**Kick-off: six-axis robot arm for training workshops**

A regional authority for vocational colleges is tendering for small industrial robot arms. Students will load lathes and mills with them. We plan for 200 arms a year.

What the tender and our own figures ask:

- Payload 6 kg, with its centre up to 80 mm ahead of the tool face. Reach at least 650 mm from the upright axis to the wrist centre. Repeatability ±0.1 mm.
- At least 130°/s on the three main axes and 200°/s on the three wrist axes. The waist turns ±150° and the forearm rolls ±240°.
- The colleges own the control cabinets: 220 V three-phase, six drives, 1,950 W of motors in all. Their cables end in MIL-DTL-26482 plugs, 41-pole power (shell 20) and 32-pole signal (shell 18).
- The floor plates are drilled for four M12 on 220 x 170 mm, with 10 mm dowels on 170 x 220 mm. Tools fit ISO 9409-1-50-4-M6.
- Coolant splashes and fine chips: IP54.
- ISO 10218-1 applies. The arm must hold its load when power fails, and must stay within its travel if control is lost.
- None of the arm's own cables may hang outside. Colleges add gripper air and signal lines themselves and need places to fix them.
- No more than 40 kg, because the workshops have only a light hoist.
- College technicians must be able to change drive belts, where there are any, with hand tools and with the arm still bolted down.

The tender is won on price. Factory cost must stay below €7,000 without the cabinet, with dedicated tooling written off over the first 1,000 arms.

We are a machining and assembly shop with four fitters. We cannot cut precision gears.

# The design

**What the load asks of each joint**

I start with the arm stretched out level. I choose 230 mm from shoulder to elbow, then 400 mm along the forearm with a 70 mm offset, which is 406 mm direct. The shoulder stands 108 mm ahead of the waist axis, so the wrist centre reaches 108 + 230 + 406 = 744 mm. The tool face is 125 mm further on and the load's centre another 80 mm.

At the shoulder the payload gives 60 N x 0.841 m = 50 Nm. By my mass estimate the links add about 68 Nm, so the joint carries about 118 Nm. The elbow sees 60 x 0.611 = 37 Nm plus about 30 Nm from the links. The pitch axis sees 60 x 0.205 = 12 Nm plus about 2 Nm. Roll sees the same 14 Nm when the wrist is bent sideways.

Repeatability decides the gearing. One arc minute of backlash moves the wrist 744 x 0.00029 = 0.22 mm, more than the whole 0.2 mm band. Planetary gearboxes are cheaper but lose on that. I buy strain wave units with crossed roller bearings inside, which also suits a shop that cannot cut such gears.

**Sharing out 1,950 W**

| Axis | Motor | Reduction | Rated Nm | Needed Nm | Speed |
|---|---|---|---|---|---|
| Waist | 400 W | 101 | 90 | acceleration only | 178°/s |
| Shoulder | 750 W | 121 | 140 | 118 | 149°/s |
| Elbow | 400 W | 101 | 90 | 67 | 178°/s |
| Roll | 200 W | 81 | 18 | 14 | 222°/s |
| Pitch | 100 W | 80 | 18 | 14 | 225°/s |
| Spin | 100 W | 50 | 9 | load's side offset | 360°/s |

Speeds are 3,000 rpm divided by the reduction. Torque is motor torque x reduction x 0.7, for example 1.27 x 101 x 0.7 = 90 Nm at the elbow. The shoulder motor could give about 200 Nm, but its reducer is limited to 140 Nm on average and 217 Nm peak. That leaves 217 - 118 = 99 Nm to accelerate a fully stretched arm. At roll, the seals of the hollow shaft take about 0.25 of the motor's 0.64 Nm, which is why that axis gets 200 W: (0.64 - 0.25) x 81 x 0.7 = 22 Nm, of which I count on 18. The spin reducer limits its axis to 9 Nm.

The waist bearing carries an overturning moment of about 150 Nm at rest: the shoulder's 118 Nm, the arm's weight acting 108 mm ahead, and a little from the turret. At the shoulder drive's peak it rises to about 260 Nm. This goes into the purchase specification for reducer 1.

**One beam beside the shoulder**

A forked upper arm would hold the shoulder from both sides. Its near cheek would have to pass outside the motor and its cables, making the arm wider and blocking access to the motor. I use a single beam on the far side and bring the elbow and forearm back to the middle plane. The payload then hangs only 36 mm to the side of the shoulder bearing's middle.

The price is twist. About 21 kg hangs 85 mm from the beam's middle, so 21 x 9.81 x 0.085 = 18 Nm. An open trough is weak in torsion, so I close the section with a 4.5 mm cast wall under the lid. Three windows in it let the hands reach the screws and cables.

**Getting the cables through five joints**

Cables inside mean hollow joints. At the shoulder and elbow a 17 mm bundle has to pass. A 750 W flange motor is about 80 mm square. Beside the axis it would take the lobe of the housing that I need for cables, and in line it would block them. So axes 2 and 3 get frameless motors on hollow shafts with a 22 mm bore, and a stainless tube fixed to the upper arm keeps the cables off the spinning shaft. We must build these two motors ourselves. I make each a closed cartridge, with brake and encoder, that one fitter completes and runs on the bench.

Waist, roll and pitch have ordinary flange motors beside the axis, with 1:1 toothed belts. The reducers already give the ratio, so the belts only move the motor aside. Each motor slides ±2.5 mm to set the tension. Spin is direct.

The waist's twist is spread over a loop of harness between clamps in the base and the turret. Roll is harder. The four wrist cables wind in a coil inside the neck, which opens and closes over ±270°. The harness comes in three lengths that part at push-pull couplings under the shoulder and elbow covers, and at the encoder board.

**Castings without dies**

Six hollow links at 200 a year decide the process. Die-casting tools at perhaps €50,000 each would put €300 on each of the first 1,000 arms, and steel cores could not leave these closed shapes. I choose A356 sand castings on one core each, heat treated to T6. The process asks for walls of about 6 mm, 1.2° of draft and 2.5 mm of stock on machined faces. Our own mills do the bores.

The large covers and the elbow's rear lid are moulded in ABS, because deep cups and domes with screw seats would cost more as machined castings. Steel sleeves take the screw load through the plastic. One oval cover serves both sides of the forearm, which saves a mould. Flat lids are laser-cut sheet. The round links between elbow and fork are turned from 6061.

**Keeping coolant out and travel in**

Lip seals close the waist, shoulder, elbow and roll joints. Aluminium would wear under them, so the 180, 95 and 68 mm seals run on hardened stainless sleeves that can be replaced. Metal lids sit on 1 mm rubber, and moulded covers on foam, which needs less force than they would bend under.

At the waist a tab on the turret meets a steel blade 115 mm from the axis. The drive's peak gives 204 / 0.115 = 1.8 kN, about 16 mm above the blade's root. That bends its 25 x 7 mm section with 1,800 x 16 / (25 x 7² / 6) = 141 MPa; with the twist from a push on its inner edge it sees about 185 MPa at worst, under the 235 MPa yield of S235. In a run-in at full speed the 7 mm mild steel blade is meant to fold and spare the castings, and is then changed. The shoulder has two 40 mm polyurethane buffers. The front one works at a 58 mm lever, so the drive's peak puts 217 / 0.058 = 3.7 kN on it. One buffer serves both ends of the elbow.

**Building and servicing**

The waist drive is built on its carrier and goes into the turret from below. The base is then screwed to the reducer. Shoulder drive, upper arm and elbow follow. Neck and fork are joined on the bench, and their cables are tied while the fork is empty. The wrist and the covers come last. A two-pin gauge in 3 mm holes across each joint sets zero.

Belt 1 is changed through the turret's hatch, once the cables inside its loop are freed there and under the shoulder cover. The motor's stand slides under two fixed screw heads on the blind side and is clamped by two screws on the hatch side. Belts 4 and 5 are reached under the elbow's covers and an oval cover; the four wrist cables inside belt 4's loop are freed first.

**Check against the brief**

- Payload 6 kg at 80 mm: rated torque covers it at every axis but the elbow, where that isn't shown. Two seals rub on its fast shaft; if they drag like roll's, it has (1.27 - 0.25) x 101 x 0.7 = 72 Nm against an estimated 67, so drag and link masses must be measured before release. The moment ratings of the reducers' bearings are still to be confirmed.
- Reach: met, 744 mm against 650.
- Speeds: met; the slowest are 149°/s on the main axes against 130, and 222°/s at the wrist against 200.
- Travel: met, waist ±170° against ±150° and roll ±270° against ±240°.
- Repeatability: to be tested.
- Supply and plugs: met, 1,950 W at 220 V, with a 41-pole socket in shell 20 and a 32-pole one in shell 18. The cabinets' pin layout and encoder protocol must still be asked of the colleges.
- Floor plate and tool face: met, bolts on 220 x 170 mm and dowels on 170 x 220 mm; four M6 on a 50 mm circle, with a 31.5 mm recess and a 6 mm pin hole.
- IP54: to be tested.
- Holding the load: met at the shoulder, 2.4 x 121 = 290 Nm against 118, and at the elbow, 242 against 67. The wrist brakes must be ordered to hold at least their motor's rated torque, which the parts list doesn't say yet; pitch then has 0.32 x 80 = 26 Nm against 14, as long as its belt holds. A torn or removed belt would let the loaded wrist drop or swing, so the manual must have belts 4 and 5 changed at set intervals, and the load taken off and the wrist propped before either is loosened.
- ISO 10218-1: to be tested, and missed at the waist: the standard wants a means of fitting adjustable stops there, and the model has one fixed blade. The base needs seats for them.
- Staying within travel if control is lost: to be tested on waist, shoulder and elbow; missed on the three wrist axes, which have no stops and rely on the controller. Pitch needs fixed stops that act before wrist and fork meet, at the price of some range; roll and spin turn through more than 360°, so each needs a stop with a trailing dog, which cuts spin from ±400° to under ±360°. Still to be worked out are where the dogs fit and what a run-in at full speed does to them; at pitch the wrist would strike the fork right beside the throat's bore, a weak place for a buffer. The model below lacks these stops, and I don't release it until they are in.
- Own cables inside: met. For added lines there are four M4 holes on the turret's side, two on the elbow's side, four on its top and two in a cast pad on top of the fork. Without that pad the lines would hang free for 442 mm between the elbow and the tool face. At the ends of pitch the tool flange stays 34 mm away from it.
- Mass: estimated at 32 to 36 kg, to be weighed. An M8 thread on the elbow takes a lifting eye.
- Belt change while bolted down: provided for, to be tested on the first arm.
- Cost: not costed; parts, hours and tooling must be added up against the €7,000 before release. Sand castings and the shared oval cover serve it.

Weak spots I accept: the upper arm leans back only 68° before the elbow would near the turret's hood. The waist seal and the base's harness clamps can only be reached with the arm unbolted. The two motor cartridges take skilled hours.

One I don't accept: at both ends of pitch the wrist clears the fork by 2.2 mm, and the cheeks by 2 mm throughout, and casting tolerance and paint eat into that. The fork's throat and inner cheeks must be machined or set wider first.

design.py (build123d, millimetres) builds the pieces and their assembly, and ends with product, the parts list, where each made piece names the folder of its shop programs. Part 1 of 5:

FILE: design.py
"""Six-axis industrial arm, 6 kg payload: cast links, strain wave drives, harness inside."""

import math
from functools import cache
from typing import NamedTuple

from build123d import *


# ---------------------------------------------------------------- axes and pose
SHOULDER = (-108, 253)  # axis 2: ahead of axis 1, above the floor
UPPER_ARM = 230  # axis 2 to axis 3
ELBOW_OFFSET = 70  # axis 3 to axis 4
FOREARM = 400  # axis 3 to the wrist centre
WRIST_LENGTH = 125  # wrist centre to the tool face
ARM_LEAN = 40  # upper arm, back from upright
WRIST_DROP = 48  # axis 6, below level
ARM_Y = 60  # output faces of reducers 2 and 3, behind the middle plane

# ---------------------------------------------------------------- castings, covers, fits
WALL = 6
STOCK = 2.5  # on machined faces
DRAFT = math.tan(math.radians(1.2))
FIT = 0.03  # comes off the pilots and spigots that enter turned or bored seats
WIDE_FIT = 0.12  # comes off the spigots that enter milled seats
TIGHT = 0.02  # press fits of dowels and bearings
LEAD = 0.5  # lead-in chamfer
PIN_COLLAR, PIN_SEAT = (1.5, 1), (2, 1.1)  # a diamond pin's collar, and the counterbore that holds it under the mating face: width over the pin, and height
DIAMOND = (0.8, 25)  # the diamond pins that clock a piece on a close pilot: width of their two lands, angle of their flats
SEAL_LEAD = (2.5, 30)  # lead-in for the outer lip seals: depth, angle
WEAR_WALL, WEAR_GRIP = 0.3, 0.1  # wall and interference of the hardened, ground sleeves that their lips run on
COVER_WALL = 3
COVER_CORNER, COVER_BEND, BOSS_ROOT = COVER_WALL / 2, 5, 1  # radii inside the moulded covers: beside the flutes, along the bevels, round the rear lid's bosses
GASKET, GASKET_SET = 1, 0.8  # rubber under the metal lids: as cut, as squeezed
FOAM, FOAM_SET = 1.5, 1  # closed-cell foam under the moulded covers, likewise
LIMITER = 6  # the steel sleeves that carry the screws' load through the moulded covers
ZERO_PIN = (3, 4)  # diameter and depth of the holes on both sides of each joint; a two-pin gauge sets the axis by them, in the pose as drawn
PITCH = {3: 0.5, 4: 0.7, 5: 0.8, 6: 1, 8: 1.25}
CLEAR = {3: 3.4, 4: 4.5, 5: 5.5, 6: 6.6, 8: 9}
HEAD = {3: 5.5, 4: 7, 5: 8.5, 6: 10, 8: 13}
WASHER = {4: (4.3, 9, 0.8), 5: (5.3, 10, 1)}  # ISO 7089, under the heads that stand over slots: bore, outside, thickness
DRILL_POINT, JIG_POINT = 140, 118


class Reducer(NamedTuple):
    """A strain wave unit. Lengths run from its output face toward its input."""
    flange: float
    seat: tuple  # the flange's two faces
    output: float
    cup: float  # the flexspline's diameter
    bolts: tuple  # through the flange: circle, count, thread
    taps: tuple  # in the output: circle, count, thread
    dowels: tuple  # in the output: circle, count, diameter, length
    body: float = 0  # cup type: the housing round the output bearing
    boss: tuple = ()  # the centring spigot on the input side: diameter, end
    shaft: tuple = ()  # input shaft: diameter, bore, end


# Reducers, after the catalogue units of each size
HAT_25 = Reducer(110, (15, 37), 86, 62, (102, 12, 4), (77, 16, 4), (77, 1, 4, 12), boss=(80, 40))
HOLLOW_25 = HAT_25._replace(boss=(60, 44), shaft=(38, 29, 63))
HOLLOW_17 = Reducer(80, (14, 33), 62, 44, (74, 12, 3), (54, 16, 3), (54, 1, 3, 10), boss=(45, 40), shaft=(25, 19, 57))
CUP_17 = Reducer(79, (21, 28), 48, 44, (71, 8, 3), (27, 8, 4), (41, 2, 4, 12), body=63, boss=(36, 31), shaft=(8, 0, 47))  # a short unit made to order: the catalogue's circles, with screws one size down
CUP_14 = Reducer(73, (27, 34), 38, 36, (65, 6, 4), (23, 6, 4), (30, 1, 3, 10), body=56)
FLANGE_DOWEL_5 = (CUP_17.bolts[0], 1, 3, 10)  # it clocks the flange of reducer 5 in the fork: circle, count, diameter, length
DOWEL_FLOAT = 0.4  # each way along the radius, in the fork's slot for it


class Servo(NamedTuple):
    """A flange servo with brake and encoder. Lengths run back from its face."""
    watts: int
    square: float
    pilot: float
    bolts: tuple  # circle, count, thread
    shaft: tuple  # diameter, length
    flange: float
    ends: tuple  # of the frame, the brake and the encoder


# Catalogue sizes of the motors
SERVO_400 = Servo(400, 60, 50, (70, 4, 5), (14, 30), 7, (64, 92, 118))
SERVO_200 = SERVO_400._replace(watts=200, ends=(46, 74, 100))
SERVO_100 = Servo(100, 40, 30, (46, 2, 4), (8, 25), 5, (46, 66, 96))
SERVOS = {1: SERVO_400, 4: SERVO_200, 5: SERVO_100, 6: SERVO_100}


class Pulley(NamedTuple):
    """For HTD belts. The hub is the belt's flange."""
    pitch: float
    teeth: int
    cord: float  # pitch line above the tips
    groove: tuple  # radius at its root, depth, radius at the tips
    hub: tuple  # diameter, length
    face: float
    belt: tuple  # width, back
    screw: int


# Belt drives, all 1:1
HTD_5 = Pulley(5, 32, 0.57, (1.6, 2.16, 0.48), (55, 7), 11, (9, 1.7), 4)
HTD_3 = Pulley(3, 36, 0.38, (0.95, 1.28, 0.3), (38, 6), 7.5, (6, 1.2), 3)
CENTRES_1, CENTRES_4, CENTRES_5 = 57.5, 42, 121.5  # belts 275-5M, 192-3M, 351-3M
SLIDE = 2.5  # each way in the motor plates' slots; belt 1 is set to 60 N a span, belts 4 and 5 to 30 N
SHAFT_FLAT = 0.5  # depth of the set screws' flat on each shaft
MOTOR_KEY = (5, 9, 9.3)  # DIN 6885 on the 14 mm shaft: width, key's top and keyway's floor from the axis

# ---------------------------------------------------------------- base (origin on the floor, on axis 1)
PLATE, PLATE_T, PLATE_R = 250, 12, 18
FOOT_RELIEF = (71, 3)  # width and height of the two channels under the plate
FOOT_HOLE = (110, 85)  # bolt holes; the dowel holes mirror them about the diagonals
DRUM_R, SEAM_Z, SEAM_GAP = 110, 74, 1
SKIRT_SEAL, SKIRT_TRACK = (180, 200, 7), 7  # the seal, and the length of its wear sleeve
OUTPUT_1_Z = 47
WELL_Z = 39  # underside of the base's hub
LID_RECESS, LID_LEDGE = (212, 7), (180, 15)  # diameter and depth; bore and top of the ledge that carries the gasket
PORT_Y, PORT_Z, PORT_ROOF = 138, 33, 61  # the connector box on the far side: its face, its middle and its top
PORT, PORT_WINDOW = (148, 56), (126, 34)
DECK_Z = 70  # where the dished deck meets the spigot
# The stop of axis 1 stands on the connector box, in the way of the turret's tab. Its blade bears the drive's peak of 1.8 kN, and folds at 6 to 8.5 kN,
# half of what the tab bears, to take up a run-in at full speed
STOP_1_Y, STOP_1_WIDTH, STOP_1_FOOT, STOP_1_BLADE, STOP_1_ROOT = 125.5, 25, (54, 8), (7, 34), 4.5
STOP_1_BOLTS, BUFFER_1 = [(x, y) for x in (-20, 20) for y in (-6, 6)], (3.5, 22, 4)  # the buffer's thickness, height and crown

# ---------------------------------------------------------------- turret (same origin)
DRUM_TOP, DRUM_EDGE = 127, 7
BLOCK_Y, BLOCK_TOP, BLOCK_FRONT = -64, 192, 98
HOOD_EDGE, BLEND = 9, 4.5
HOOD_Y, TURRET_BACK = -44, 48
HOOD_RIDGE = [(90, 255, 20), (0, 289, 40)]  # its corners: x, z, radius
HOOD_TAIL = (130, 200)  # where the ridge aims
HOOD_BEVEL = (32, 22)  # across, down
GROOVE_X, GROOVE_Z, GROOVE_R, GROOVE_DEPTH = 36, 199, 10, 4
CORNER_GROOVE = -21  # the second groove's angle on the drum
RIB_X, RIB_W, RIB_Y = -12, 17, -84
TAB = (-121, 79, 94)  # the dog of axis 1: tip, bottom, top
TAB_WIDTH, TAB_BEVEL, TAB_ROOT = 22, (5, 6), 2.5  # its lower edges are bevelled, so that it pushes the stop's blade high above its root
BRACKET_XS, BRACKET_ZS = (33, 65), (172, 181.5)
BRACKET_HOLES = [(x, z) for x in BRACKET_XS for z in BRACKET_ZS]
BRACKET_RIB = (8, 12)  # width and depth of the rib behind each pair, which keeps the holes blind
VENT_ANGLES, VENT_Z = (-33, 187), 109
CARRIER_T, CARRIER_BOLTS, CARRIER_DOWEL = 10, 184, 140  # thickness, bolt circle, the dowel's angle
BRIDGE, BRIDGE_H, BRIDGE_DECK, BRIDGE_WALLS = (62, 83, 6), 33, 9, (29, 33.5)  # motor 1's stand: length, width, corner
# Its near foot slides under the heads of two shoulder screws, and two screws that a key reaches through the hatch clamp the far one; it comes out there with its motor
BRIDGE_GUIDES, BRIDGE_CLAMPS, GUIDE_SCREW = [(-14, -40), (14, -40)], [(-10, 39), (10, 39)], (6, 10)  # ISO 7379: the shoulder's diameter and length
HATCH = [(-14, 153, 19), (74, 153, 19), (74, 235, 19), (-3, 264, 19), (-14, 264, 19)]
HATCH_Y, HATCH_RIM, HATCH_T, HATCH_SPIGOT = 49, 12, 9, 4  # its face and rim; the cast lid's flange, and the spigot that takes the buffer's thrust
BOARD, BOARD_R, BOARD_AT = (88, 44, 1.6), 3, (2, -32, 211)  # the encoder board stands on the near wall, facing the hatch
BOARD_HOLES, TURRET_EARTH, SPOT_FACE = [(x, y) for x in (-39, 39) for y in (-14, 14)], (-54, -10), 20  # on the board's plane
BOARD_PLUGS, BOARD_TRUNK_X, BOARD_CELL_X = [(30 - 9 * k, 11) for k in range(6)], 6.5, -25  # its sockets: encoders 1 to 6, the trunk, the battery

# ---------------------------------------------------------------- shoulder and elbow (about their axes)
HUB_R = 65
RIM_Y = -80  # where the two deep covers sit
CUP_SIDE, CUP_DEPTH, CUP_BEVEL, CUP_FOOT = 20, 42, 18, 4
CUP_SCREW_R, NOTCH_R = 58.5, 5.5
CUP_BOSS_R = 4.5  # round their threads in the castings: slim, so that the wall feeds them
SHOULDER_LOBE = (36, -69, 29)
SHOULDER_HOLLOW = (-36, -115, -55)
SHOULDER_SCREWS = (0, 67, 180, 247)
ELBOW_LOBE_ANGLE, ELBOW_LOBE = 150, (100, 26)
ELBOW_HOLLOW = (71, 53, -20)  # along the lobe, across it, radius
ELBOW_SCREWS = (60, 240, 330)
ELBOW_LOBE_SCREW = (90, 22)
ELBOW_FLUTES = (0, 30, 90, 116, 184, 210, 270, 300)
FLUTE, SCREW_FLUTE = (10, 3), (40, 5)  # radius, depth; the rim stays round under the three screws, which must clear the motor
FLUTE_LEAN = 0.6  # their draft up the cover's side
FLUTE_END = -57  # where the flutes run out in the housing
# The buffers meet the upper arm about 1 degree past each range, and over 4 before any castings meet. Those of axis 2 stand square to its flanks on cast lugs:
# a run-in at full speed and load, 46 J, squeezes one by 10 mm, with 9.2 kN
BUFFER_2, BUFFER_STUD, BUFFER_Y, ARM_FLANK = (40, 40), (8, 12), 86, 62  # diameters and lengths; the buffers' plane, and the arm's half width there
FRONT_STOP, FRONT_LUG = (226, 58, 1), [(-20, 4, 4), (20, 4, 4), (14, 24, 4), (-20, 44, 4)]  # the arm's direction, the lever and the flank; the lug behind the buffer's seat
BACK_STOP, BACK_LUG = (21.5, 139, -1), [(-20, 4, 4), (20, 4, 4), (-8, 42, 10)]
STOP_3, BUFFER_3 = (106, 147), (44, 25)  # radius and angle of the buffer of axis 3, its diameter and length
BUSH, BUSH_HEAD, STOP_BOSS_R = (22, 24), (26, 2.5), 19  # diameters and lengths of its bush's spigot and head

# Motor cartridge of axes 2 and 3; lengths run from the reducer's output face
CARTRIDGE_SEAT, CARTRIDGE_PILOT, CARTRIDGE_FLANGE, CARTRIDGE_BOLTS = 48, 50, 104, 96
MOTOR_FACE = 105  # the spot face that it stands on
STATOR_D, STATOR_AT, STACK_750, STACK_400 = 85, 64, 26, 13
LINER_WALL, LINER_FLAT = 1.5, 0.5  # the insulating cups over both ends of the winding; the flat that keeps their gate's stub off the housing
ROTOR_D, ROTOR_SEAT = 51, 32
ROTOR_BEARING = (30, 42, 7)  # 6806
FRONT_BEARING_AT, REAR_BEARING_AT = 49, 98
SHIELD_AT, SHIELD_HUB_D = (102, 108), 50
HOUSING_FLANGE, CLOSING_ANGLE, CLOSING_DOWEL = 8, 45, 225  # the rear flange, on which three screws and a diamond pin close the motor
BRAKE_PILOT, ENCODER_PILOT, PILOT_L = 48, 38, 1.5
BRAKE = (66, 18, 59)  # diameter, length, bolt circle
ENCODER = (52, 12, 44)
SHAFT_D, SHAFT_BORE, SHAFT_ENDS = 28, 22, (-9.5, 139)
SHAFT_CONE = (25.3, 3.7)  # DIN 3760 lead-in for the nose seal: diameter, length
RING_LEAD = (1.5, 30)  # lead-in for the O-ring in the casting: depth, angle
CAM_AT = (3, 21)
KEY, KEY_SEAT, KEYS_AT = (4, 3, 12), 1.5, (12, 117)
CLIP = (26.6, 1.5)  # DIN 471: groove, thickness
SHAFT_RING, BORE_RING, RING_WIDTH = 28.8, 43.2, 2.3  # grooves of the snap rings that fix the rear bearing, and the rings' radial width
LEAD_HOLE, LEAD_ANGLE, ENCODER_ANGLE = (36.5, 9), -15, 240  # the lead socket's seat in the end shield: radius, diameter
LEAD_D, LEAD_EXIT, LEAD_BUSH = 3, (37.5, 120), 6  # the stator's lead; radius and angle at which it passes the end shield; its rubber bush
HUB_SEAL, ROTOR_SEAL, NOSE_SEAL, HUB_TRACK = (95, 115, 8), (30, 40, 7), (28, 38, 7), 9

# ---------------------------------------------------------------- upper arm (origin on axis 2, x along it, z away from the viewer)
ARM = [(0, 0, 63), (UPPER_ARM, 0, 61.5)]
ARM_FACE, ARM_RIM, ARM_EDGE = 1, 50, 8
ARM_PAD, ARM_BOSS = 10, 13  # seats of the hub screws and of the sleeves
ARM_WEB = (44.5, 49)  # the wall that closes the section under the lid
ARM_WINDOWS = [(0, 0, 50), (113, 5, 27), (UPPER_ARM, 0, 50)]  # in it, over the hubs and the saddle
ARM_SADDLE, ARM_EARTH = (104.5, 0), (115, 21)
LID_T = 3

# ---------------------------------------------------------------- elbow housing (origin on axis 3)
BOX_FRONT, BOX_REAR, BOX_TOP, BOX_HALF, BOX_BEVEL, BOX_EDGE = -121, 8, 155, 52, 17, 4
CHIN = [(BOX_FRONT + 8, 12, 8), (-20, -44, 8)]
NOSE_X, NOSE_R = -142, 51
HUMP_X, HUMP_R = -133, 28
TOP_PADS, TOP_PAD_R, TOP_PAD_Y, TOP_PAD_Z, TOP_PAD_BEVEL = (-83, -37), 9.5, 39, 160, 4
SIDE_PAD, SIDE_PAD_R, SIDE_PAD_Y = [(-83, 92), (-64, 92)], 7, -62
REAR_LID_Z, REAR_LID_T, REAR_LID_BEVEL, REAR_LID_FOOT = 67, 11, 7, 3
REAR_SCREWS = [(y, z) for y in (-45.5, 45.5) for z in (79, 130)]
OUTPUT_4_X, PLATE_4_X = -167, -104
ROLL_PLATE = [(26, 26, 4), (5, 36, 5), (-17, 36, 5), (-42, 11, 3), (-42, -11, 3), (-17, -36, 5), (5, -36, 5), (26, -26, 4)]
ROLL_PLATE_T, ROLL_PLATE_SLOTS = 10, [(x, y) for x in (-13, 3) for y in (-36, 36)]
ROLL_PLATE_NOTCH = (-38, 15.5)  # end and width of the fork that keeps the neck's sleeve from turning
EYE_DEPTH = 15  # the lifting eye's thread in the front top pad, over the centre of mass
COLLAR_D, COLLAR_L, COLLAR_RING_T, COLLAR_BOLTS = 94, 28, 8, 86
NECK_SEAL, NECK_TRACK = (68, 80, 7), 10

# ---------------------------------------------------------------- forearm (origin at the wrist centre, x toward the elbow)
OVAL_R, OVAL_SPAN = 49.5, 105
OVAL_SCREW_R, OVAL_SCREW_IN = 44.5, 13.5
CHEEK_IN, CHEEK_FLOOR, CHEEK_OUT = 49, 54, 65
DOME_R, DOME_H, DOME_EDGE, DOME_WALL, OVAL_FLANGE = 40, 18, 8, 2, 3
THROAT = [(90, 31), (108, 52)]  # the fork's front between the cheeks
THROAT_BORE = 62
FORK_END, TUBE_D = 181, 85
FORK_PAD_X, FORK_PAD_Y, FORK_PAD_R, FORK_PAD_Z = 148, 10, 7, 48  # on top of the fork, with two threads for added lines
FORK_ROWS = [(100, 60, 48.5, 4), (116, 60, 47.5, 3.4), (132, 58, 43.5, 2.7), (148, 52, 42.5, 2.2), (164, 44.5, 42.5, 2), (174, 42.5, 42.5, 2), (FORK_END + STOCK, 42.5, 42.5, 2)]  # x, half width, half height, fullness
NECK_D, NECK_BORE, NECK_PILOT, NECK_FLANGE, NECK_FLOOR, NECK_BOLTS = 69, 61, 66, 5, 6, 77
NECK_RING_T = 2
OUTPUT_5_Y = -33
WRIST_BEARING, TRUNNION_PILOT, TRUNNION_BOLTS = (50, 65, 7), 36, 43  # 6810
WRIST_RING = 48.8  # groove of the snap ring that holds its inner ring against the trunnion's shoulder
GROMMET, GROMMET_HOLES = (28, 10), 4.5  # in the trunnion: diameter, length; its two holes from the axis
MOTOR_PLATE = [(16, 15, 5), (5, 29, 6), (-17, 31, 4), (-17, -31, 4), (5, -29, 6), (16, -15, 5)]
MOTOR_PLATE_T, MOTOR_PLATE_SLOTS = 5, [(x, y) for x in (-13, 3) for y in (-29, 29)]

# ---------------------------------------------------------------- wrist (origin at the wrist centre, x toward the tool)
WRIST_R, WRIST_HALF, WRIST_END = 47, 47, 94
NOSE_RING_D, NOSE_RING_END = 82, 108
FLANGE_D, FLANGE_T = 86, 16
OUTPUT_6_X, ADAPTER_T = 107, 12
WRIST_PLUG_X = 56
TOOL_CIRCLE, TOOL_RECESS, TOOL_THREAD = 50, (31.5, 6), 6  # ISO 9409-1-50-4-M6

# ---------------------------------------------------------------- harness
POWER_D, SIGNAL_D, TRUNK_D, EARTH_D, CELL_WIRE_D = 4.5, 3.5, 6, 2, 1.5
BASE_BUNDLE_D, BUNDLE_D, WRIST_BUNDLE_D = 15, 17, 10.5  # through axis 1, through axes 2 and 3, through axis 4
CLAMP_WIDTH, CLAMP_WALL, CLAMP_TAB, CLAMP_REACH = 12, 2, 1.6, 15  # rubber-lined clamps to DIN 3016, which hold the harness on both sides of axis 1
BASE_CLAMPS, BASE_LOOP, TURRET_CLAMP = [(64, 24), (64, 10)], (48, -55), (-10, 8, 251)  # the bundle's middle in each; both ends of its loop in the base
FORK_SADDLE = (116, -15, 28)  # its boss stands clear of the driver's way to the screws of reducer 4
SADDLE, TIE, TIE_X = (10, 11.5), (4.8, 1.2), 10.5  # the saddle's width and height; the cable tie's width, thickness and distance from the saddle's screw
SPACER, SPACER_R = 35, 39.5  # under the saddles on the end shields
SLEEVE_1, SLEEVE_4 = (28, 25, 78, 48), (17, 13, 80, 30)  # tube, bore, length, flange
SLEEVE_JOURNAL, SLEEVE_FLATS = 24, (15, 13)  # the neck turns on its sleeve, whose tail is held by two flats: across them, their length
KEEPER, NECK_GROMMET, NECK_GROMMET_HOLES = (46, 7), (19, 7), 4  # diameters and lengths of the ring over its flange and of the grommet in its mouth; the cables from the axis
SLEEVE_FLANGE = 3
ARM_TUBE, ARM_FLANGE, ARM_SPIGOT = (20, 1, 162), 54, 30  # the steel sleeves of axes 2 and 3: diameter, wall, length; their flange and its spigot
COIL_R, COIL_PITCH = {POWER_D: 21.5, SIGNAL_D: 16.5}, 9.2  # the two-start coil in the neck, which takes up the turns of axis 4
COIL_TURNS, COIL_START, COIL_INLET, COIL_OUTLET = 3.4, 175, (30, 150), 55  # its least turns; the angle at which it begins; length and angle of its run-in; angle of its run-out
COUPLING, COUPLING_BACK = (12, 26, 18), 14  # the cable couplings: diameter, lengths of socket and plug; how far the socket stands behind its rack
RACK_AT, RACK_R, RACK_T, RACK_CIRCLE, RACK_STEM = 78, 17.5, 7, 19, 13  # a rack holds four of them in the lobe under each deep cover
RACK_GRIP = 0.2  # interference of the sockets in its drilled seats
POWER_PLUG, SIGNAL_PLUG, PLUG_NOSE = (13, 11, 9), (10, 9, 8), 4
BOTTOM_LID_T = 2
BACKSHELL, SCREEN_RING = (24, 21, 12), (25.5, 6)  # behind each panel socket: diameter, bore, length; the ring that crimps the braids on it
CELL, CELL_AT, HOLDER = (14.5, 50.5), (50, 0), (20, 48)  # an AA cell; its holder's thread, and its length behind the plate's face
BUTTON_AT, EARTH_AT, BASE_EARTH = (-12, 8), (-12, -9), (20, 45)
EARTH_BOSS_R = 5.5  # the seat of the base's earth screw, faced with the hub
HARNESS_Z, HARNESS_Y, ARM_HARNESS_Z = 17, -103, 35  # the runs under the base's deck, under the deep covers and in the upper arm


class Socket(NamedTuple):
    """A square-flanged receptacle to MIL-DTL-26482."""
    x: float  # its place on the connector plate
    flange: float
    bolts: float
    barrel: float  # behind the flange
    shell: float
    pins: tuple  # circle, count


SIGNAL_SOCKET = Socket(-41, 33.3, 27, 27.3, 28.6, ((18, 16), (11.5, 11), (5, 5)))  # shell 18, insert 18-32
POWER_SOCKET = Socket(17, 36.5, 29.4, 30.5, 31.8, ((21, 20), (14, 14), (7, 7)))  # shell 20, insert 20-41

# ---------------------------------------------------------------- worked out from the sizes above
ELBOW = (SHOULDER[0] + UPPER_ARM * math.sin(math.radians(ARM_LEAN)), SHOULDER[1] + UPPER_ARM * math.cos(math.radians(ARM_LEAN)))
WRIST = (ELBOW[0] - FOREARM, ELBOW[1] + ELBOW_OFFSET)
CARRIER_Z = OUTPUT_1_Z + HOLLOW_25.seat[1]
SEAT_Y = ARM_Y - CARTRIDGE_SEAT
MOUTH_Y = ARM_Y - 1
BRIDGE_FOOT = GUIDE_SCREW[1] - 0.1
SADDLE_RISE = SADDLE[1] + BUNDLE_D / 2
CLAMP_RISE = BASE_BUNDLE_D / 2 + CLAMP_WALL
ADAPTER_X = OUTPUT_6_X - CUP_14.seat[1] - ADAPTER_T
NECK_LENGTH = FOREARM + OUTPUT_4_X - FORK_END
OVAL = [(0, 0, OVAL_R), (OVAL_SPAN, 0, OVAL_R)]
OVAL_SCREWS = [(-OVAL_SCREW_R, 0), (OVAL_SPAN + OVAL_SCREW_R, 0), *[(x, side * OVAL_SCREW_R) for x in (OVAL_SCREW_IN, OVAL_SPAN - OVAL_SCREW_IN) for side in (-1, 1)]]
SHOULDER_PEAR = [(0, 0, HUB_R), SHOULDER_HOLLOW, SHOULDER_LOBE]


# ================================================================ modelling helpers
def polar(r, angle):
    return r * math.cos(math.radians(angle)), r * math.sin(math.radians(angle))


def turned_by(point, angle):
    """The point (x, y, ...) swung about the origin."""
    c, s = polar(1, angle)
    return (point[0] * c - point[1] * s, point[0] * s + point[1] * c, *point[2:])


def shifted(points, by):
    return [(p[0] + by[0], p[1] + by[1], *p[2:]) for p in points]


def circle_of(d, count, first=0):
    return [polar(d / 2, first + 360 * k / count) for k in range(count)]


def corners_of(width, height, r):
    return [(x * (width / 2 - r), y * (height / 2 - r), r) for x, y in ((1, 1), (-1, 1), (-1, -1), (1, -1))]


def level(z):
    return Plane.XY.offset(z)


def side(y):
    """The side view's plane at y: x to the right, y up, its normal toward the viewer."""
    return Plane.XZ.offset(-y)


def across(x):
    return Plane.YZ.offset(x)


def tangents(circles, inset=0):
    """The straight runs of a band laid anticlockwise round circles (x, y, r); a negative r is a hollow."""
    runs = []
    for (ax, ay, ar), (bx, by, br) in zip(circles, [*circles[1:], circles[0]]):
        normal = math.degrees(math.atan2(by - ay, bx - ax) - math.acos((ar - br) / math.hypot(bx - ax, by - ay)))
        runs.append((Vector(ax, ay) + Vector(polar(ar - inset, normal)), Vector(bx, by) + Vector(polar(br - inset, normal))))
    return runs


def outline(circles, inset=0):
    """The face within that band."""
    if len(circles) == 1:
        x, y, r = circles[0]
        return Face(Wire.make_circle(r - inset, Plane((x, y, 0))))
    runs, edges = tangents(circles, inset), []
    for (a, b), (c, _) in zip(runs, [*runs[1:], runs[0]]):
        edges += [Edge.make_line(a, b), Edge.make_tangent_arc(b, b - a, c)]
    return Face(Wire(edges))


def polygon(points):
    """The face within (x, y) points; a third number rounds that corner."""
    face = Face(Wire.make_polygon([(*p[:2], 0) for p in points]))
    for x, y, radius in (p for p in points if len(p) > 2):
        face = face.fillet_2d(radius, [face.vertices().sort_by_distance((x, y, 0))[0]])
    return face


def creases(part, where=lambda middle: True):
    """The sharp edges of a body whose middles lie there."""
    faces = {}
    for face in part.faces():
        for edge in face.edges():
            faces.setdefault(edge, []).append(face)
    return [edge for edge, (a, *b) in faces.items() if b and where(edge @ 0.5) and a.normal_at(edge @ 0.5).get_angle(b[0].normal_at(edge @ 0.5)) > 10]


def pad(circles, plane, *levels, mode=Mode.ADD):
    """The outline carried through levels on that family of planes; a level is a position, or (position, inset)."""
    levels = [v if isinstance(v, tuple) else (v, 0) for v in levels]
    if len(levels) == 2 and levels[0][1] == levels[1][1]:
        prism(outline(circles, levels[0][1]), plane, levels[0][0], levels[1][0], mode)
    else:
        loft([plane(at) * outline(circles, inset) for at, inset in levels], ruled=True, mode=mode)


def prism(face, plane, start, end, mode=Mode.ADD):
    way = plane(end).origin - plane(start).origin
    extrude(plane(start) * face, way.length, dir=way.normalized(), mode=mode)


def drafted(near, far):
    """Levels of a cast wall that swells toward the parting at 0."""
    swell = -DRAFT * max(-near, far)
    return (near, swell - DRAFT * near), (0, swell), (far, swell + DRAFT * far)


def spin(profile, plane=Plane.XY, mode=Mode.ADD):
    """Revolves (r, z) points about the plane's normal."""
    revolve(plane * (Plane.XZ * polygon(profile)), Axis(plane.origin, plane.z_dir), mode=mode)


def stepped(*steps):
    """A turned contour as (r, z) points: steps of (diameter, from, to), in rising order."""
    return [point for d, start, end in steps for point in ((d / 2, start), (d / 2, end))]


def broken(profile, size=LEAD):
    """The closed profile with a chamfer on each square outside corner that has room for one."""
    area = sum(a[0] * b[1] - b[0] * a[1] for a, b in zip(profile, [*profile[1:], profile[0]]))
    points = []
    for before, here, after in zip([profile[-1], *profile], profile, [*profile[1:], profile[0]]):
        back, on = Vector(before) - Vector(here), Vector(after) - Vector(here)
        if here[0] > 0 and abs(back.dot(on)) < 1e-6 and on.cross(back).Z * area > 0 and min(back.length, on.length) > 2.5 * size:
            points += [tuple(Vector(here) + v.normalized() * size)[:2] for v in (back, on)]
        else:
            points.append(here)
    return points


def ring_profile(outside, inside, size=LEAD):
    """The section of a turned ring from its outer and its inner steps."""
    return broken(stepped(*outside) + stepped(*inside)[::-1], size)


def seal_lead(d, end, way):
    """The cone over which a seal's lip climbs from the end of a spigot, that way, onto its track."""
    depth, angle = SEAL_LEAD
    return [(d / 2 - depth * math.tan(math.radians(angle)), end), (d / 2, end + way * depth)]


class Seat(NamedTuple):
    """A stepped bore into a plane: (diameter, depth) pairs, the first with its lead-in."""
    plane: Plane
    steps: list


def bore(*seats):
    for plane, steps in seats:
        mouth = steps[0][0] / 2
        points, top = [(0, 2 * STOCK), (mouth + LEAD, 2 * STOCK), (mouth + LEAD, 0)], LEAD
        for d, depth in steps:
            points += [(d / 2, -top), (d / 2, -depth)]
            top = depth
        spin([*points, (0, -top)], plane, Mode.SUBTRACT)


class Holes(NamedTuple):
    """Like holes at points of a plane, drilled against its normal."""
    plane: Plane
    points: list
    d: float
    depth: float
    kind: str = "drill"  # or "tap", "ream"
    through: bool = True
    counterbore: tuple = ()  # diameter, depth
    jig: bool = False  # reamed in a jig, right down to the drill's point

    @property
    def core(self):
        return {"drill": self.d, "tap": self.d - PITCH.get(self.d, 0), "ream": round(self.d) - 0.2}[self.kind]

    @property
    def run_out(self):
        """How far the tools go past a through hole."""
        return 2 * PITCH[self.d] + 0.1 if self.kind == "tap" else 0.5

    @property
    def drilled(self):
        """How deep the drill's full diameter goes."""
        return self.depth + (0 if self.through or self.jig else {"drill": 0, "tap": 2 * PITCH.get(self.d, 0), "ream": 1}[self.kind])

    def places(self, lift=0):
        return [self.plane.location * Pos(x, y, lift) for x, y in self.points]


def tapped(plane, points, thread, depth, through=False):
    return Holes(plane, points, thread, depth, "tap", through)


def clearance(plane, points, thread, depth, sunk=0):
    return Holes(plane, points, CLEAR[thread], depth, counterbore=(HEAD[thread] + 0.5, sunk) if sunk else ())


def pin_seats(plane, points, d, depth, through=True):
    return Holes(plane, points, d - TIGHT, depth, "ream", through, (d + PIN_SEAT[0], PIN_SEAT[1]))


def drill(*sets):
    """Cuts the holes; threads stand at their major diameter."""
    for holes in sets:
        r, core = holes.d / 2, holes.core / 2
        wide, sunk = holes.counterbore or (0, 0)
        points = [(0, 0.6), (wide / 2, 0.6), (wide / 2, -sunk), (r, -sunk)] if sunk else [(0, 0.6), (r, 0.6)]
        points.append((r, -holes.depth))
        if not holes.through and core < r:
            points += [(core, -depth) for depth in sorted({holes.depth, holes.drilled})]
        points.append((0, -holes.drilled - (0 if holes.through else core / math.tan(math.radians((JIG_POINT if holes.jig else DRILL_POINT) / 2)))))
        tool = Solid.revolve(Plane.XZ * polygon(points), 360, Axis.Z)
        add([tool.moved(at) for at in holes.places()], mode=Mode.SUBTRACT)


def facing(origin, normal, x_dir=(1, 0, 0)):
    return Plane(origin, x_dir, normal)


def under(z):
    """The plane at z seen from below; its y runs the other way."""
    return facing((0, 0, z), (0, 0, -1))


def behind(y):
    """The plane at y seen from the far side; flip() turns side-view points into its own."""
    return facing((0, y, 0), (0, 1, 0))


def flip(points):
    return [(p[0], -p[1], *p[2:]) for p in points]


def posts(points, r, plane, start, end, mode=Mode.ADD):
    way = plane(end).origin - plane(start).origin
    add([Solid.extrude(plane(start) * outline([(x, y, r)]), way) for x, y in points], mode=mode)


def bolt_points(pattern, first=0):
    return circle_of(*pattern[:2], first)


def dowel_points(reducer):
    """In a reducer's output; the first lies midway between two screws."""
    return circle_of(*reducer.dowels[:2], 180 / reducer.taps[1])


def sleeve_screws(flange):
    return circle_of(flange - 8, 2, 90)


def zero_hole(origin, normal, r):
    """One of a joint's two gauge holes, at r from the origin along the normal."""
    return Holes(Plane(origin, z_dir=normal).offset(r), [(0, 0)], *ZERO_PIN, "ream", False, jig=True)


# ================================================================ base
FOOT_BOLTS = [(x * FOOT_HOLE[0], y * FOOT_HOLE[1]) for x in (-1, 1) for y in (-1, 1)]
FOOT_DOWELS = [(x * FOOT_HOLE[1], y * FOOT_HOLE[0]) for x in (-1, 1) for y in (-1, 1)]
LID_SCREWS = circle_of(LID_RECESS[0] - 14, 12, 15)
PORT_SCREWS = [(x * (PORT[0] - 10) / 4, y * (PORT[1] / 2 - 5)) for x in range(-2, 3) for y in (-1, 1)]
PORT_PLANE = facing((0, PORT_Y, PORT_Z), (0, 1, 0), (-1, 0, 0))
SPIGOT_TOP = SEAM_Z + SKIRT_TRACK + SEAL_LEAD[0]
BASE_CLAMP_SCREWS = shifted(BASE_CLAMPS, (CLAMP_REACH, 0))
WELL_PILOT = 3
BASE_SEAT = Seat(level(OUTPUT_1_Z + WELL_PILOT + 2), [(HOLLOW_25.output, WELL_PILOT + 2), (SLEEVE_1[0], WELL_PILOT + 12)])
WELL_D = 110
PORT_BOX = shifted(corners_of(PORT[0] + 7, 72, 6), (0, PORT_Y + STOCK - 36))
PORT_OPENING, PORT_WALL = corners_of(*PORT_WINDOW, 7), 12
ROOF_EDGE = DRUM_R + 1  # the box's top is machined from here outward
ZERO_1 = (*polar(1, 60), 0)
BASE_HOLES = {
    "bolts": Holes(under(0), FOOT_BOLTS, 13, PLATE_T + 3),
    "dowels": Holes(under(0), FOOT_DOWELS, 10, PLATE_T + 3, "ream"),
    "lid": tapped(under(LID_RECESS[1]), LID_SCREWS, 4, 9),
    "reducer": clearance(under(WELL_Z), bolt_points(HOLLOW_25.taps), 4, OUTPUT_1_Z - WELL_Z),
    "sleeve": tapped(under(WELL_Z), sleeve_screws(SLEEVE_1[3]), 3, OUTPUT_1_Z - WELL_Z, True),
    "dowel": pin_seats(level(OUTPUT_1_Z), dowel_points(HOLLOW_25), HOLLOW_25.dowels[2], OUTPUT_1_Z - WELL_Z),
    "stop": tapped(level(PORT_ROOF), shifted(STOP_1_BOLTS, (0, STOP_1_Y)), 6, PORT_ROOF - PORT_Z - PORT_WINDOW[1] / 2, True),
    "earth": tapped(under(WELL_Z), flip([BASE_EARTH]), 4, 8.5),
    "clamps": tapped(under(HARNESS_Z + CLAMP_RISE), flip(BASE_CLAMP_SCREWS), 5, 12),
    "port": tapped(PORT_PLANE, PORT_SCREWS, 4, 8),
    "zero": zero_hole((0, 0, SEAM_Z - 4), ZERO_1, DRUM_R),
}


@cache
def base_body():
    """Plate, drum, dished deck and connector box as cast."""
    foot, rim = DRUM_R + DRAFT * (SEAM_Z - PLATE_T), SKIRT_SEAL[0] / 2
    with BuildPart() as body:
        pad(corners_of(PLATE, PLATE, PLATE_R), level, (-STOCK, -DRAFT * (PLATE_T + STOCK)), (PLATE_T, 0))
        fillet(body.edges().group_by(Axis.Z)[-1], 2)
        spin([(0, 1), (foot + 7, 1), (foot + 7, PLATE_T - 0.5), (foot, PLATE_T, 6), (DRUM_R, SEAM_Z + STOCK), (rim + STOCK, SEAM_Z + STOCK, 2), (rim + 2, SPIGOT_TOP + STOCK),
              (rim - 7, SPIGOT_TOP + STOCK), (rim - 8, DECK_Z, 5), (60, OUTPUT_1_Z + WELL_PILOT + 2, 8), (0, OUTPUT_1_Z + WELL_PILOT + 2)])
        pad(PORT_BOX, level, (-STOCK, 0), (PORT_ROOF + STOCK, DRAFT * (PORT_ROOF + 2 * STOCK)))
    return body.part


@cache
def base_room():
    inner, ledge, floor = DRUM_R - WALL, LID_LEDGE[0] / 2, LID_LEDGE[1]
    with BuildPart() as room:
        spin([(0, -STOCK), (ledge, -STOCK), (ledge, floor, 2), (inner, floor, 3), (inner, SEAM_Z - WALL, 4), (86, SEAM_Z - WALL - 2, 4), (62, OUTPUT_1_Z - 1, 6), (46, WELL_Z - 2), (0, WELL_Z - 2)])
        pad(shifted(corners_of(PORT_WINDOW[0] + 2, 52, 5), (0, PORT_Y - 33)), level, floor, PORT_Z + PORT_WINDOW[1] / 2 + 1)
        pad([(x, y, 5.5) for x, y in BASE_CLAMP_SCREWS], level, (HARNESS_Z + CLAMP_RISE, 0), (SEAM_Z, -1), mode=Mode.SUBTRACT)
        pad([(*BASE_EARTH, EARTH_BOSS_R)], level, (WELL_Z - 2, 0), (OUTPUT_1_Z, -0.3), mode=Mode.SUBTRACT)
        posts(LID_SCREWS, 7, level, -STOCK, 22, Mode.SUBTRACT)
        pad([(0, 0, SLEEVE_1[0] / 2 - 2)], level, WELL_Z - 3, OUTPUT_1_Z + 10)
    return room.part


@cache
def make_base():
    with BuildPart() as base:
        add(base_body())
        add(base_room(), mode=Mode.SUBTRACT)
        # feet, the channels between them, and the recess of the bottom lid
        prism(outline(corners_of(2 * PLATE, 2 * PLATE, 1)), level, -5, 0, Mode.SUBTRACT)
        for size in ((FOOT_RELIEF[0], 2 * PLATE), (2 * PLATE, FOOT_RELIEF[0])):
            prism(outline(corners_of(*size, 1)), level, -5, FOOT_RELIEF[1], Mode.SUBTRACT)
        pad([(0, 0, LID_RECESS[0] / 2)], level, -5, LID_RECESS[1], mode=Mode.SUBTRACT)
        pad([(0, 0, WELL_D / 2)], level, WELL_Z - 5, WELL_Z, mode=Mode.SUBTRACT)
        # seam face, and the spigot that carries the wear sleeve of the skirt's seal
        rim = SKIRT_SEAL[0] / 2
        spin([(rim, SEAM_Z), (DRUM_R + 5, SEAM_Z), (DRUM_R + 5, 95), (70, 95), (70, SPIGOT_TOP), *seal_lead(SKIRT_SEAL[0], SPIGOT_TOP, -1)], mode=Mode.SUBTRACT)
        bore(BASE_SEAT)
        # the connector box: its top, for the stop, and its face
        prism(polygon([(-90, ROOF_EDGE), (90, ROOF_EDGE), (90, 150), (-90, 150)]), level, PORT_ROOF, PORT_ROOF + 5, Mode.SUBTRACT)
        prism(polygon([(-90, -5), (90, -5), (90, 90), (-90, 90)]), side, PORT_Y, PORT_Y + 8, Mode.SUBTRACT)
        pad(PORT_OPENING, PORT_PLANE.offset, -PORT_WALL, 1, mode=Mode.SUBTRACT)
        drill(*BASE_HOLES.values())
    return base.part


# ================================================================ the drive housing that turret and elbow share
TIE_SCREWS = circle_of(CARTRIDGE_BOLTS, 6, 15)


def hub_plane(centre, y):
    """Looks at axis 2 or 3 from the far side."""
    return facing((centre[0], y, centre[1]), (0, 1, 0))


def hub_seats(centre):
    """The seal's seat with the room round the reducer's flange; the bores that centre reducer and motor on each other."""
    face = HAT_25.seat[1]
    return (Seat(hub_plane(centre, MOUTH_Y), [HUB_SEAL[1:], (HAT_25.flange + 1, face - 1)]),
            Seat(hub_plane(centre, ARM_Y - face), [(HAT_25.boss[0], HAT_25.boss[1] - face + 0.5), (CARTRIDGE_PILOT, CARTRIDGE_SEAT - face + 1)]))


def hub_holes(centre):
    return {
        "reducer": tapped(hub_plane(centre, ARM_Y - HAT_25.seat[1]), bolt_points(HAT_25.bolts), 4, CARTRIDGE_SEAT - HAT_25.seat[1], True),
        "cartridge": tapped(facing((centre[0], SEAT_Y, centre[1]), (0, -1, 0)), TIE_SCREWS, 4, CARTRIDGE_SEAT - HAT_25.seat[1], True),
    }


def hub_body(centre, pear):
    """The pear-shaped motor housing on the near side and the reducer's barrel on the far side."""
    swell = DRAFT * (RIM_Y - STOCK)
    pad(shifted(pear, centre), side, (RIM_Y - STOCK, 0), (0, swell))
    pad([(*centre, HUB_R)], side, (0, swell), (MOUTH_Y + STOCK, swell + DRAFT * (MOUTH_Y + STOCK)))


def hub_room(centre, pear, screws):
    pad([(*centre, HUB_R - 3)], side, SEAT_Y - STOCK, MOUTH_Y + 10, mode=Mode.SUBTRACT)
    pad(shifted(pear, centre), side, (RIM_Y - STOCK, WALL), (-WALL, WALL))
    pad([(*centre, HUB_R - WALL)], side, -WALL, SEAT_Y - STOCK)
    posts(shifted(screws, centre), CUP_BOSS_R, side, RIM_Y - STOCK, RIM_Y + 16, Mode.SUBTRACT)
    spin([(0, -1), *stepped((CARTRIDGE_PILOT - 2 * STOCK, -1, CARTRIDGE_SEAT - HAT_25.seat[1] + 2 * STOCK), (HAT_25.flange - 2 * STOCK, CARTRIDGE_SEAT - HAT_25.seat[1] + 2 * STOCK, MOUTH_Y - SEAT_Y + 2 * STOCK)),
          (0, MOUTH_Y - SEAT_Y + 2 * STOCK)], hub_plane(centre, SEAT_Y - STOCK))


def hub_cuts(centre, pear):
    pad(shifted(pear, centre), side, (RIM_Y - 5, -3), (RIM_Y, -3), mode=Mode.SUBTRACT)
    pad([(*centre, MOTOR_FACE / 2)], side, SEAT_Y - 5, SEAT_Y, mode=Mode.SUBTRACT)
    pad([(*centre, HUB_R + 5)], side, MOUTH_Y, MOUTH_Y + 5, mode=Mode.SUBTRACT)
    bore(*hub_seats(centre))
    (depth, angle), r = RING_LEAD, CARTRIDGE_PILOT / 2
    spin([(0, 0), (r + depth * math.tan(math.radians(angle)), 0), (r, depth), (0, depth)], hub_plane(centre, SEAT_Y), Mode.SUBTRACT)


def barrel_zero(centre, angle):
    """On the reducer's barrel, beside the end of the upper arm."""
    x, z = polar(1, angle)
    return zero_hole((centre[0], MOUTH_Y - 9, centre[1]), (x, 0, z), HUB_R + 0.7)


# ================================================================ turret
def behind_buffer(stop, points):
    """The side view of points given along the seat of a buffer of axis 2, and behind it."""
    angle, lever, flank = stop
    return shifted([turned_by((lever + along, flank * (ARM_FLANK + BUFFER_2[1] + back), *r), angle) for along, back, *r in points], SHOULDER)[::flank]


def buffer_tap(stop):
    """The seat leans with the casting's draft, as the arm's flank does."""
    angle, _, flank = stop
    [(x, z)], (nx, nz) = behind_buffer(stop, [(0, 0)]), polar(1, angle - 90 * flank)
    return tapped(Plane((x, BUFFER_Y, z), z_dir=(nx, DRAFT, nz)), [(0, 0)], BUFFER_STUD[0], BUFFER_STUD[1] + 2)


LUG_Y = BUFFER_Y + BUFFER_2[0] / 2 + 1


def buffer_lug(stop, circles, root):
    pad(behind_buffer(stop, circles), side, *[(y, DRAFT * (y - BUFFER_Y)) for y in (root, LUG_Y)])


SHOULDER_COVER_SCREWS = [polar(CUP_SCREW_R, angle) for angle in SHOULDER_SCREWS]
CARRIER_SCREWS = circle_of(CARRIER_BOLTS, 9)[1:]  # the ninth place is left to the motor, and clocks the carrier
HATCH_SCREWS = [(-23, 144), (28, 140), (83, 144), (87, 190), (86, 240), (40, 262), (-3, 277), (-27, 255), (-27, 200)]
BOARD_PLANE = facing(BOARD_AT, (0, 1, 0), (0, 0, 1))
BOARD_SPOTS = [(x, math.copysign(SPOT_FACE / 2, y)) for x, y in [*BOARD_HOLES, TURRET_EARTH]]
CLAMP_PLANE = facing(Vector(TURRET_CLAMP) + Vector(0, -CLAMP_RISE, CLAMP_REACH), (0, 1, 0), (0, 0, 1))
VENTS = [tapped(facing((*polar(DRUM_R, angle), VENT_Z), (*polar(1, angle), 0), (0, 0, 1)), [(0, 0)], 5, WALL + 1, True) for angle in VENT_ANGLES]
GROOVES = [(GROOVE_X, HOOD_Y + GROOVE_DEPTH - GROOVE_R), polar(DRUM_R - GROOVE_DEPTH + GROOVE_R, CORNER_GROOVE)]
CARRIER_DOWEL_AT = polar(CARRIER_BOLTS / 2, CARRIER_DOWEL)
SKIRT_Z = SEAM_Z + SEAM_GAP
SKIRT_SEAT = Seat(under(SKIRT_Z), [(SKIRT_SEAL[1], CARRIER_Z + CARRIER_T - SKIRT_Z)])
TURRET_HOLES = {
    **hub_holes(SHOULDER),
    "cover": tapped(side(RIM_Y), shifted(SHOULDER_COVER_SCREWS, SHOULDER), 4, 10),
    "carrier": tapped(under(CARRIER_Z + CARRIER_T), CARRIER_SCREWS, 5, 13),
    "dowel": Holes(under(CARRIER_Z + CARRIER_T), flip([CARRIER_DOWEL_AT]), 4 - TIGHT, 7, "ream", False),
    "hatch": tapped(behind(HATCH_Y), flip(HATCH_SCREWS), 4, 7.5),
    "buffer": buffer_tap(FRONT_STOP),
    "board": tapped(BOARD_PLANE, BOARD_HOLES, 3, 5.5),
    "earth": tapped(BOARD_PLANE, [TURRET_EARTH], 4, 8.5),
    "clamp": tapped(CLAMP_PLANE, [(0, 0)], 5, 12),
    "bracket": tapped(side(BLOCK_Y), BRACKET_HOLES, 4, 7),
    "rib": tapped(level(BLOCK_TOP + 1.7), [(RIB_X, RIB_Y + 10)], 8, 16),  # for a cable bracket
    "rear vent": VENTS[0],
    "front vent": VENTS[1],
    "zero 1": zero_hole((0, 0, SKIRT_Z + 15), ZERO_1, DRUM_R),
    "zero 2": barrel_zero(SHOULDER, 270 - ARM_LEAN),
}

def turret_tower(inset):
    """Hood and block with their rounded front; they reach out past the drum's back."""
    reach, foot = HOOD_TAIL[0], DRUM_TOP - 20

    def section(y, drop=0):
        fall = inset + DRAFT * abs(y) + drop
        ridge = [(reach, HOOD_TAIL[1] - 1.4 * fall), *[(x - 0.3 * fall, z - fall, r) for x, z, r in HOOD_RIDGE], (-reach, HOOD_RIDGE[1][1] - fall)]
        return side(y) * polygon([(-reach, foot), (reach, foot), *ridge])

    ledge, face = BLOCK_TOP - inset, HOOD_Y + inset
    with BuildPart() as tower:
        loft([section(face, HOOD_BEVEL[1] - inset / 2), section(HOOD_Y + HOOD_BEVEL[0]), section(0), section(TURRET_BACK - inset)], ruled=True)
        fillet([edge for edge in creases(tower.part, lambda at: at.Z > DRUM_TOP and abs(at.X) < reach - 1) if edge.bounding_box().size.Y < 1], HOOD_EDGE - inset)
        prism(polygon([(BLOCK_Y + inset, foot), (face + 10, foot), (face + 10, ledge + 1.2), (BLOCK_Y + inset, ledge + 0.5, HOOD_EDGE - inset)]), across, -reach, reach)
        if not inset:
            fillet(creases(tower.part, lambda at: abs(at.Y - face) < 0.1 and abs(at.Z - ledge) < 2 and abs(at.X) < 60), BLEND)
        pad([(0, 0, BLOCK_FRONT - inset), (200, 0, BLOCK_FRONT - inset)], level, 0, 400, mode=Mode.INTERSECT)
        fillet(creases(tower.part, lambda at: at.X < -60 and at.Z > foot + 1), DRUM_EDGE - inset * 0.7)
    return tower.part


def turret_tab():
    (tip, bottom, top), (across_bevel, up), half = TAB, TAB_BEVEL, TAB_WIDTH / 2 - 2
    flank = [(half - across_bevel, bottom + 2, 2), (half, bottom + 2 + up, 2), (half, top - 2, 2)]
    with BuildPart() as tab:
        pad([(0, bottom + 2 - DRAFT * half, 2), *flank, (0, top - 2 + DRAFT * half, 2), *[(-y, z, r) for y, z, r in flank[::-1]]], across, tip - 1, WALL - DRUM_R)
        pad([(0, 0, -tip)], level, 0, DRUM_TOP, mode=Mode.INTERSECT)
    return tab.part


@cache
def turret_body():
    with BuildPart() as hub:
        hub_body(SHOULDER, SHOULDER_PEAR)
    with BuildPart() as rib:
        pad(shifted(corners_of(RIB_W, 80, 3.5), (RIB_X, BLOCK_TOP + 1.5 - 40)), side, (RIB_Y, 0), (HOOD_Y, DRAFT * (RIB_Y - HOOD_Y)))
        fillet(rib.edges().group_by(Axis.Y)[0], 2.5)
    with BuildPart() as body:
        prism(polygon([(-130, 0), (130, 0), (130, DRUM_TOP - 1.5), (0, DRUM_TOP + 1.5), (-130, DRUM_TOP - 1.5)]), across, -HOOD_TAIL[0], HOOD_TAIL[0])
        add(turret_tower(0))
        fillet(creases(body.part, lambda at: abs(at.Z - DRUM_TOP) < 3 and abs(at.X) < 125 and abs(at.Y) < 100), BLEND)
        pad([(0, 0, DRUM_R)], level, SKIRT_Z - STOCK, 400, mode=Mode.INTERSECT)
        fillet(creases(body.part, lambda at: at.Z > DRUM_TOP - 10), DRUM_EDGE)
        add(hub.part)
        fillet(body.edges(Select.NEW), 5)
        add(rib.part)
        fillet(body.edges(Select.NEW), 3)
        for x, y in GROOVES:
            pad([(x, y, GROOVE_R), (x, y - 20, GROOVE_R + 0.5)], level, GROOVE_Z, 300, mode=Mode.SUBTRACT)
        add(turret_tab())
        fillet(body.edges(Select.NEW), TAB_ROOT)
        pad(HATCH, side, (TURRET_BACK - 10, -0.8), (HATCH_Y + STOCK, -0.5))
        buffer_lug(FRONT_STOP, FRONT_LUG, TURRET_BACK - 20)
        fillet(body.edges(Select.NEW), 2)
    return body.part


@cache
def turret_room():
    bottom, ledge = SKIRT_Z - STOCK, CARRIER_Z + CARRIER_T - STOCK
    with BuildPart() as room:
        add(turret_tower(WALL))
        pad([(0, 0, DRUM_R - WALL)], level, 0, 400, mode=Mode.INTERSECT)
        spin([(0, bottom), *stepped((SKIRT_SEAL[1] - 4, bottom, ledge)), (DRUM_R - WALL, ledge + 8), (DRUM_R - WALL, DRUM_TOP - WALL, 3), (0, DRUM_TOP - WALL)])
        for x, y in [*CARRIER_SCREWS, CARRIER_DOWEL_AT]:
            pad([(x, y, 7), (1.14 * x, 1.14 * y, 9)], level, ledge, CARRIER_Z + CARRIER_T + 19, mode=Mode.SUBTRACT)
        posts(GROOVES, GROOVE_R + 4.5, level, GROOVE_Z - 5, 300, Mode.SUBTRACT)
        for x in BRACKET_XS:
            pad([(x, BRACKET_ZS[0], BRACKET_RIB[0] / 2), (x, BRACKET_ZS[1] + 4, BRACKET_RIB[0] / 2)], side, BLOCK_Y, BLOCK_Y + BRACKET_RIB[1], mode=Mode.SUBTRACT)
        pad(HATCH, side, (TURRET_BACK - 10, HATCH_RIM + STOCK), (HATCH_Y + STOCK, HATCH_RIM + STOCK))
        posts(HATCH_SCREWS, 5, side, HATCH_Y - 12, HATCH_Y + STOCK, Mode.SUBTRACT)
        # bosses of the board and the earth screw on the near wall, and of the harness clamp under the roof
        posts([*BOARD_HOLES, TURRET_EARTH], 5, BOARD_PLANE.offset, BLOCK_Y - BOARD_AT[1], 2, Mode.SUBTRACT)
        pad([(0, 0, 6), (25, 0, 7)], CLAMP_PLANE.offset, -18, 0, mode=Mode.SUBTRACT)
        hub_room(SHOULDER, SHOULDER_PEAR, SHOULDER_COVER_SCREWS)
    return room.part


@cache
def make_turret():
    with BuildPart() as turret:
        add(turret_body())
        add(turret_room(), mode=Mode.SUBTRACT)
        pad([(0, 0, DRUM_R + 5)], level, SKIRT_Z - 5, SKIRT_Z, mode=Mode.SUBTRACT)
        bore(SKIRT_SEAT)
        hub_cuts(SHOULDER, SHOULDER_PEAR)
        pad(HATCH, side, (HATCH_Y, -2), (HATCH_Y + 5, -2), mode=Mode.SUBTRACT)
        pad(HATCH, side, (TURRET_BACK - WALL - 0.5, HATCH_RIM), (HATCH_Y, HATCH_RIM), mode=Mode.SUBTRACT)
        posts(BOARD_SPOTS, SPOT_FACE / 2, BOARD_PLANE.offset, 0, 5, Mode.SUBTRACT)
        drill(*TURRET_HOLES.values())
    return turret.part


# The hatch's lid carries the back buffer of axis 2; same origin as the turret. Its screws earth it through their bare counterbores
HATCH_SEAT_Y = HATCH_Y + GASKET_SET
HATCH_LID_HOLES = {"screws": clearance(behind(HATCH_SEAT_Y + HATCH_T), flip(HATCH_SCREWS), 4, HATCH_T, 4.2), "buffer": buffer_tap(BACK_STOP)}


@cache
def hatch_lid_body():
    inside, outside = HATCH_SEAT_Y - HATCH_SPIGOT - STOCK, HATCH_SEAT_Y + HATCH_T
    with BuildPart() as body:
        pad(HATCH, side, (inside, DRAFT * (inside - outside)), (outside, 0))
        fillet(body.edges().group_by(Axis.Y)[-1], 1.5)
        buffer_lug(BACK_STOP, BACK_LUG, outside - 1)
        fillet(body.edges(Select.NEW), 4)
    return body.part


@cache
def make_hatch_lid():
    inside, inset = HATCH_SEAT_Y - HATCH_SPIGOT, HATCH_RIM + WIDE_FIT / 2
    with BuildPart() as lid:
        add(hatch_lid_body())
        pad(HATCH, side, (inside - 5, -2), (HATCH_SEAT_Y, -2), mode=Mode.SUBTRACT)
        pad(HATCH, side, (inside, inset), (HATCH_SEAT_Y, inset))
        chamfer(lid.edges().group_by(Axis.Y)[0], LEAD)
        drill(*HATCH_LID_HOLES.values())
    return lid.part


# ================================================================ upper arm
ARM_HUBS = [c[:2] for c in ARM]
ARM_LID_SCREWS = [(x, way * (ARM[0][2] + (ARM[1][2] - ARM[0][2]) * x / UPPER_ARM - 6)) for x in (10, 80, 150, 220) for way in (-1, 1)] + [(6 - ARM[0][2], 0), (UPPER_ARM + ARM[1][2] - 6, 0)]
ARM_BOSSES, ARM_BOSS_TOP = [ARM_SADDLE, ARM_EARTH], ARM_HARNESS_Z - SADDLE_RISE
HUB_RING = HUB_TRACK + SEAL_LEAD[0] - ARM_FACE  # how far each hub's ring reaches over its reducer's output
ARM_SEATS = [Seat(facing((x, y, -HUB_RING), (0, 0, -1)), [(HAT_25.output, HUB_RING)]) for x, y in ARM_HUBS]
NOSE_SEATS = [Seat(facing((x, y, 0), (0, 0, -1)), [(NOSE_SEAL[1], NOSE_SEAL[2] + 2), (ARM_SPIGOT, ARM_BOSS + 3)]) for x, y in ARM_HUBS]
ARM_PAD_RING = (61, 93)  # the spot face under the hub screws
ARM_HOLES = {
    "hubs": clearance(level(ARM_PAD), [p for hub in ARM_HUBS for p in shifted(bolt_points(HAT_25.taps), hub)], 4, ARM_PAD),
    "dowels": pin_seats(under(0), [p for hub in flip(ARM_HUBS) for p in shifted(dowel_points(HAT_25), hub)], HAT_25.dowels[2], ARM_PAD),
    "sleeves": tapped(level(ARM_BOSS), [p for hub in ARM_HUBS for p in shifted(sleeve_screws(ARM_FLANGE), hub)], 3, 7),
    "bosses": tapped(level(ARM_BOSS_TOP), ARM_BOSSES, 4, 9),
    "lid": tapped(level(ARM_RIM), ARM_LID_SCREWS, 4, 9),
    **{f"zero {axis}": zero_hole((x, y, 14), (way, 0, 0), r - 0.8) for axis, way, (x, y, r) in zip((2, 3), (-1, 1), ARM)},
}


@cache
def upper_arm_body():
    top = ARM_RIM + STOCK
    with BuildPart() as body:
        pad(ARM, level, (ARM_FACE, DRAFT * (top - ARM_FACE)), (top, 0))
        fillet(body.edges().group_by(Axis.Z)[0], ARM_EDGE)
        for x, y in ARM_HUBS:
            pad([(x, y, HUB_SEAL[0] / 2 + 2)], level, (-HUB_RING - 2, 0.3), (ARM_FACE + 1, 0))
    return body.part


@cache
def upper_arm_room():
    """The hollow of the closed beam with its three windows, and the recess in each hub."""
    top, floor = ARM_RIM + STOCK, ARM_FACE + WALL
    with BuildPart() as room:
        pad(ARM, level, (floor, WALL + 2 * DRAFT * (top - floor) - 0.5), (top, WALL - 0.5))
        fillet(room.edges().group_by(Axis.Z)[0], 4)
        for x, y in ARM_LID_SCREWS:
            pad([(x, y, 5)], level, (floor - 1, -1.5), (top, 0), mode=Mode.SUBTRACT)
        pad(ARM, level, *ARM_WEB, mode=Mode.SUBTRACT)
        for window in ARM_WINDOWS:
            pad([window], level, *ARM_WEB)
        for x, y in ARM_BOSSES:
            pad([(x, y, 6)], level, (floor - 1, -0.6), (ARM_BOSS_TOP + 2, 0), mode=Mode.SUBTRACT)
        for x, y in ARM_HUBS:
            spin([(0, floor - 1), (45, floor - 1), (43.5, ARM_PAD + 2), (29, ARM_PAD + 2), (28, ARM_BOSS + 2), (0, ARM_BOSS + 2)], Plane((x, y, 0)), Mode.SUBTRACT)
            pad([(x, y, HAT_25.output / 2 - 2)], level, (-HUB_RING - 2, 0), (-2, 0.5))
    return room.part
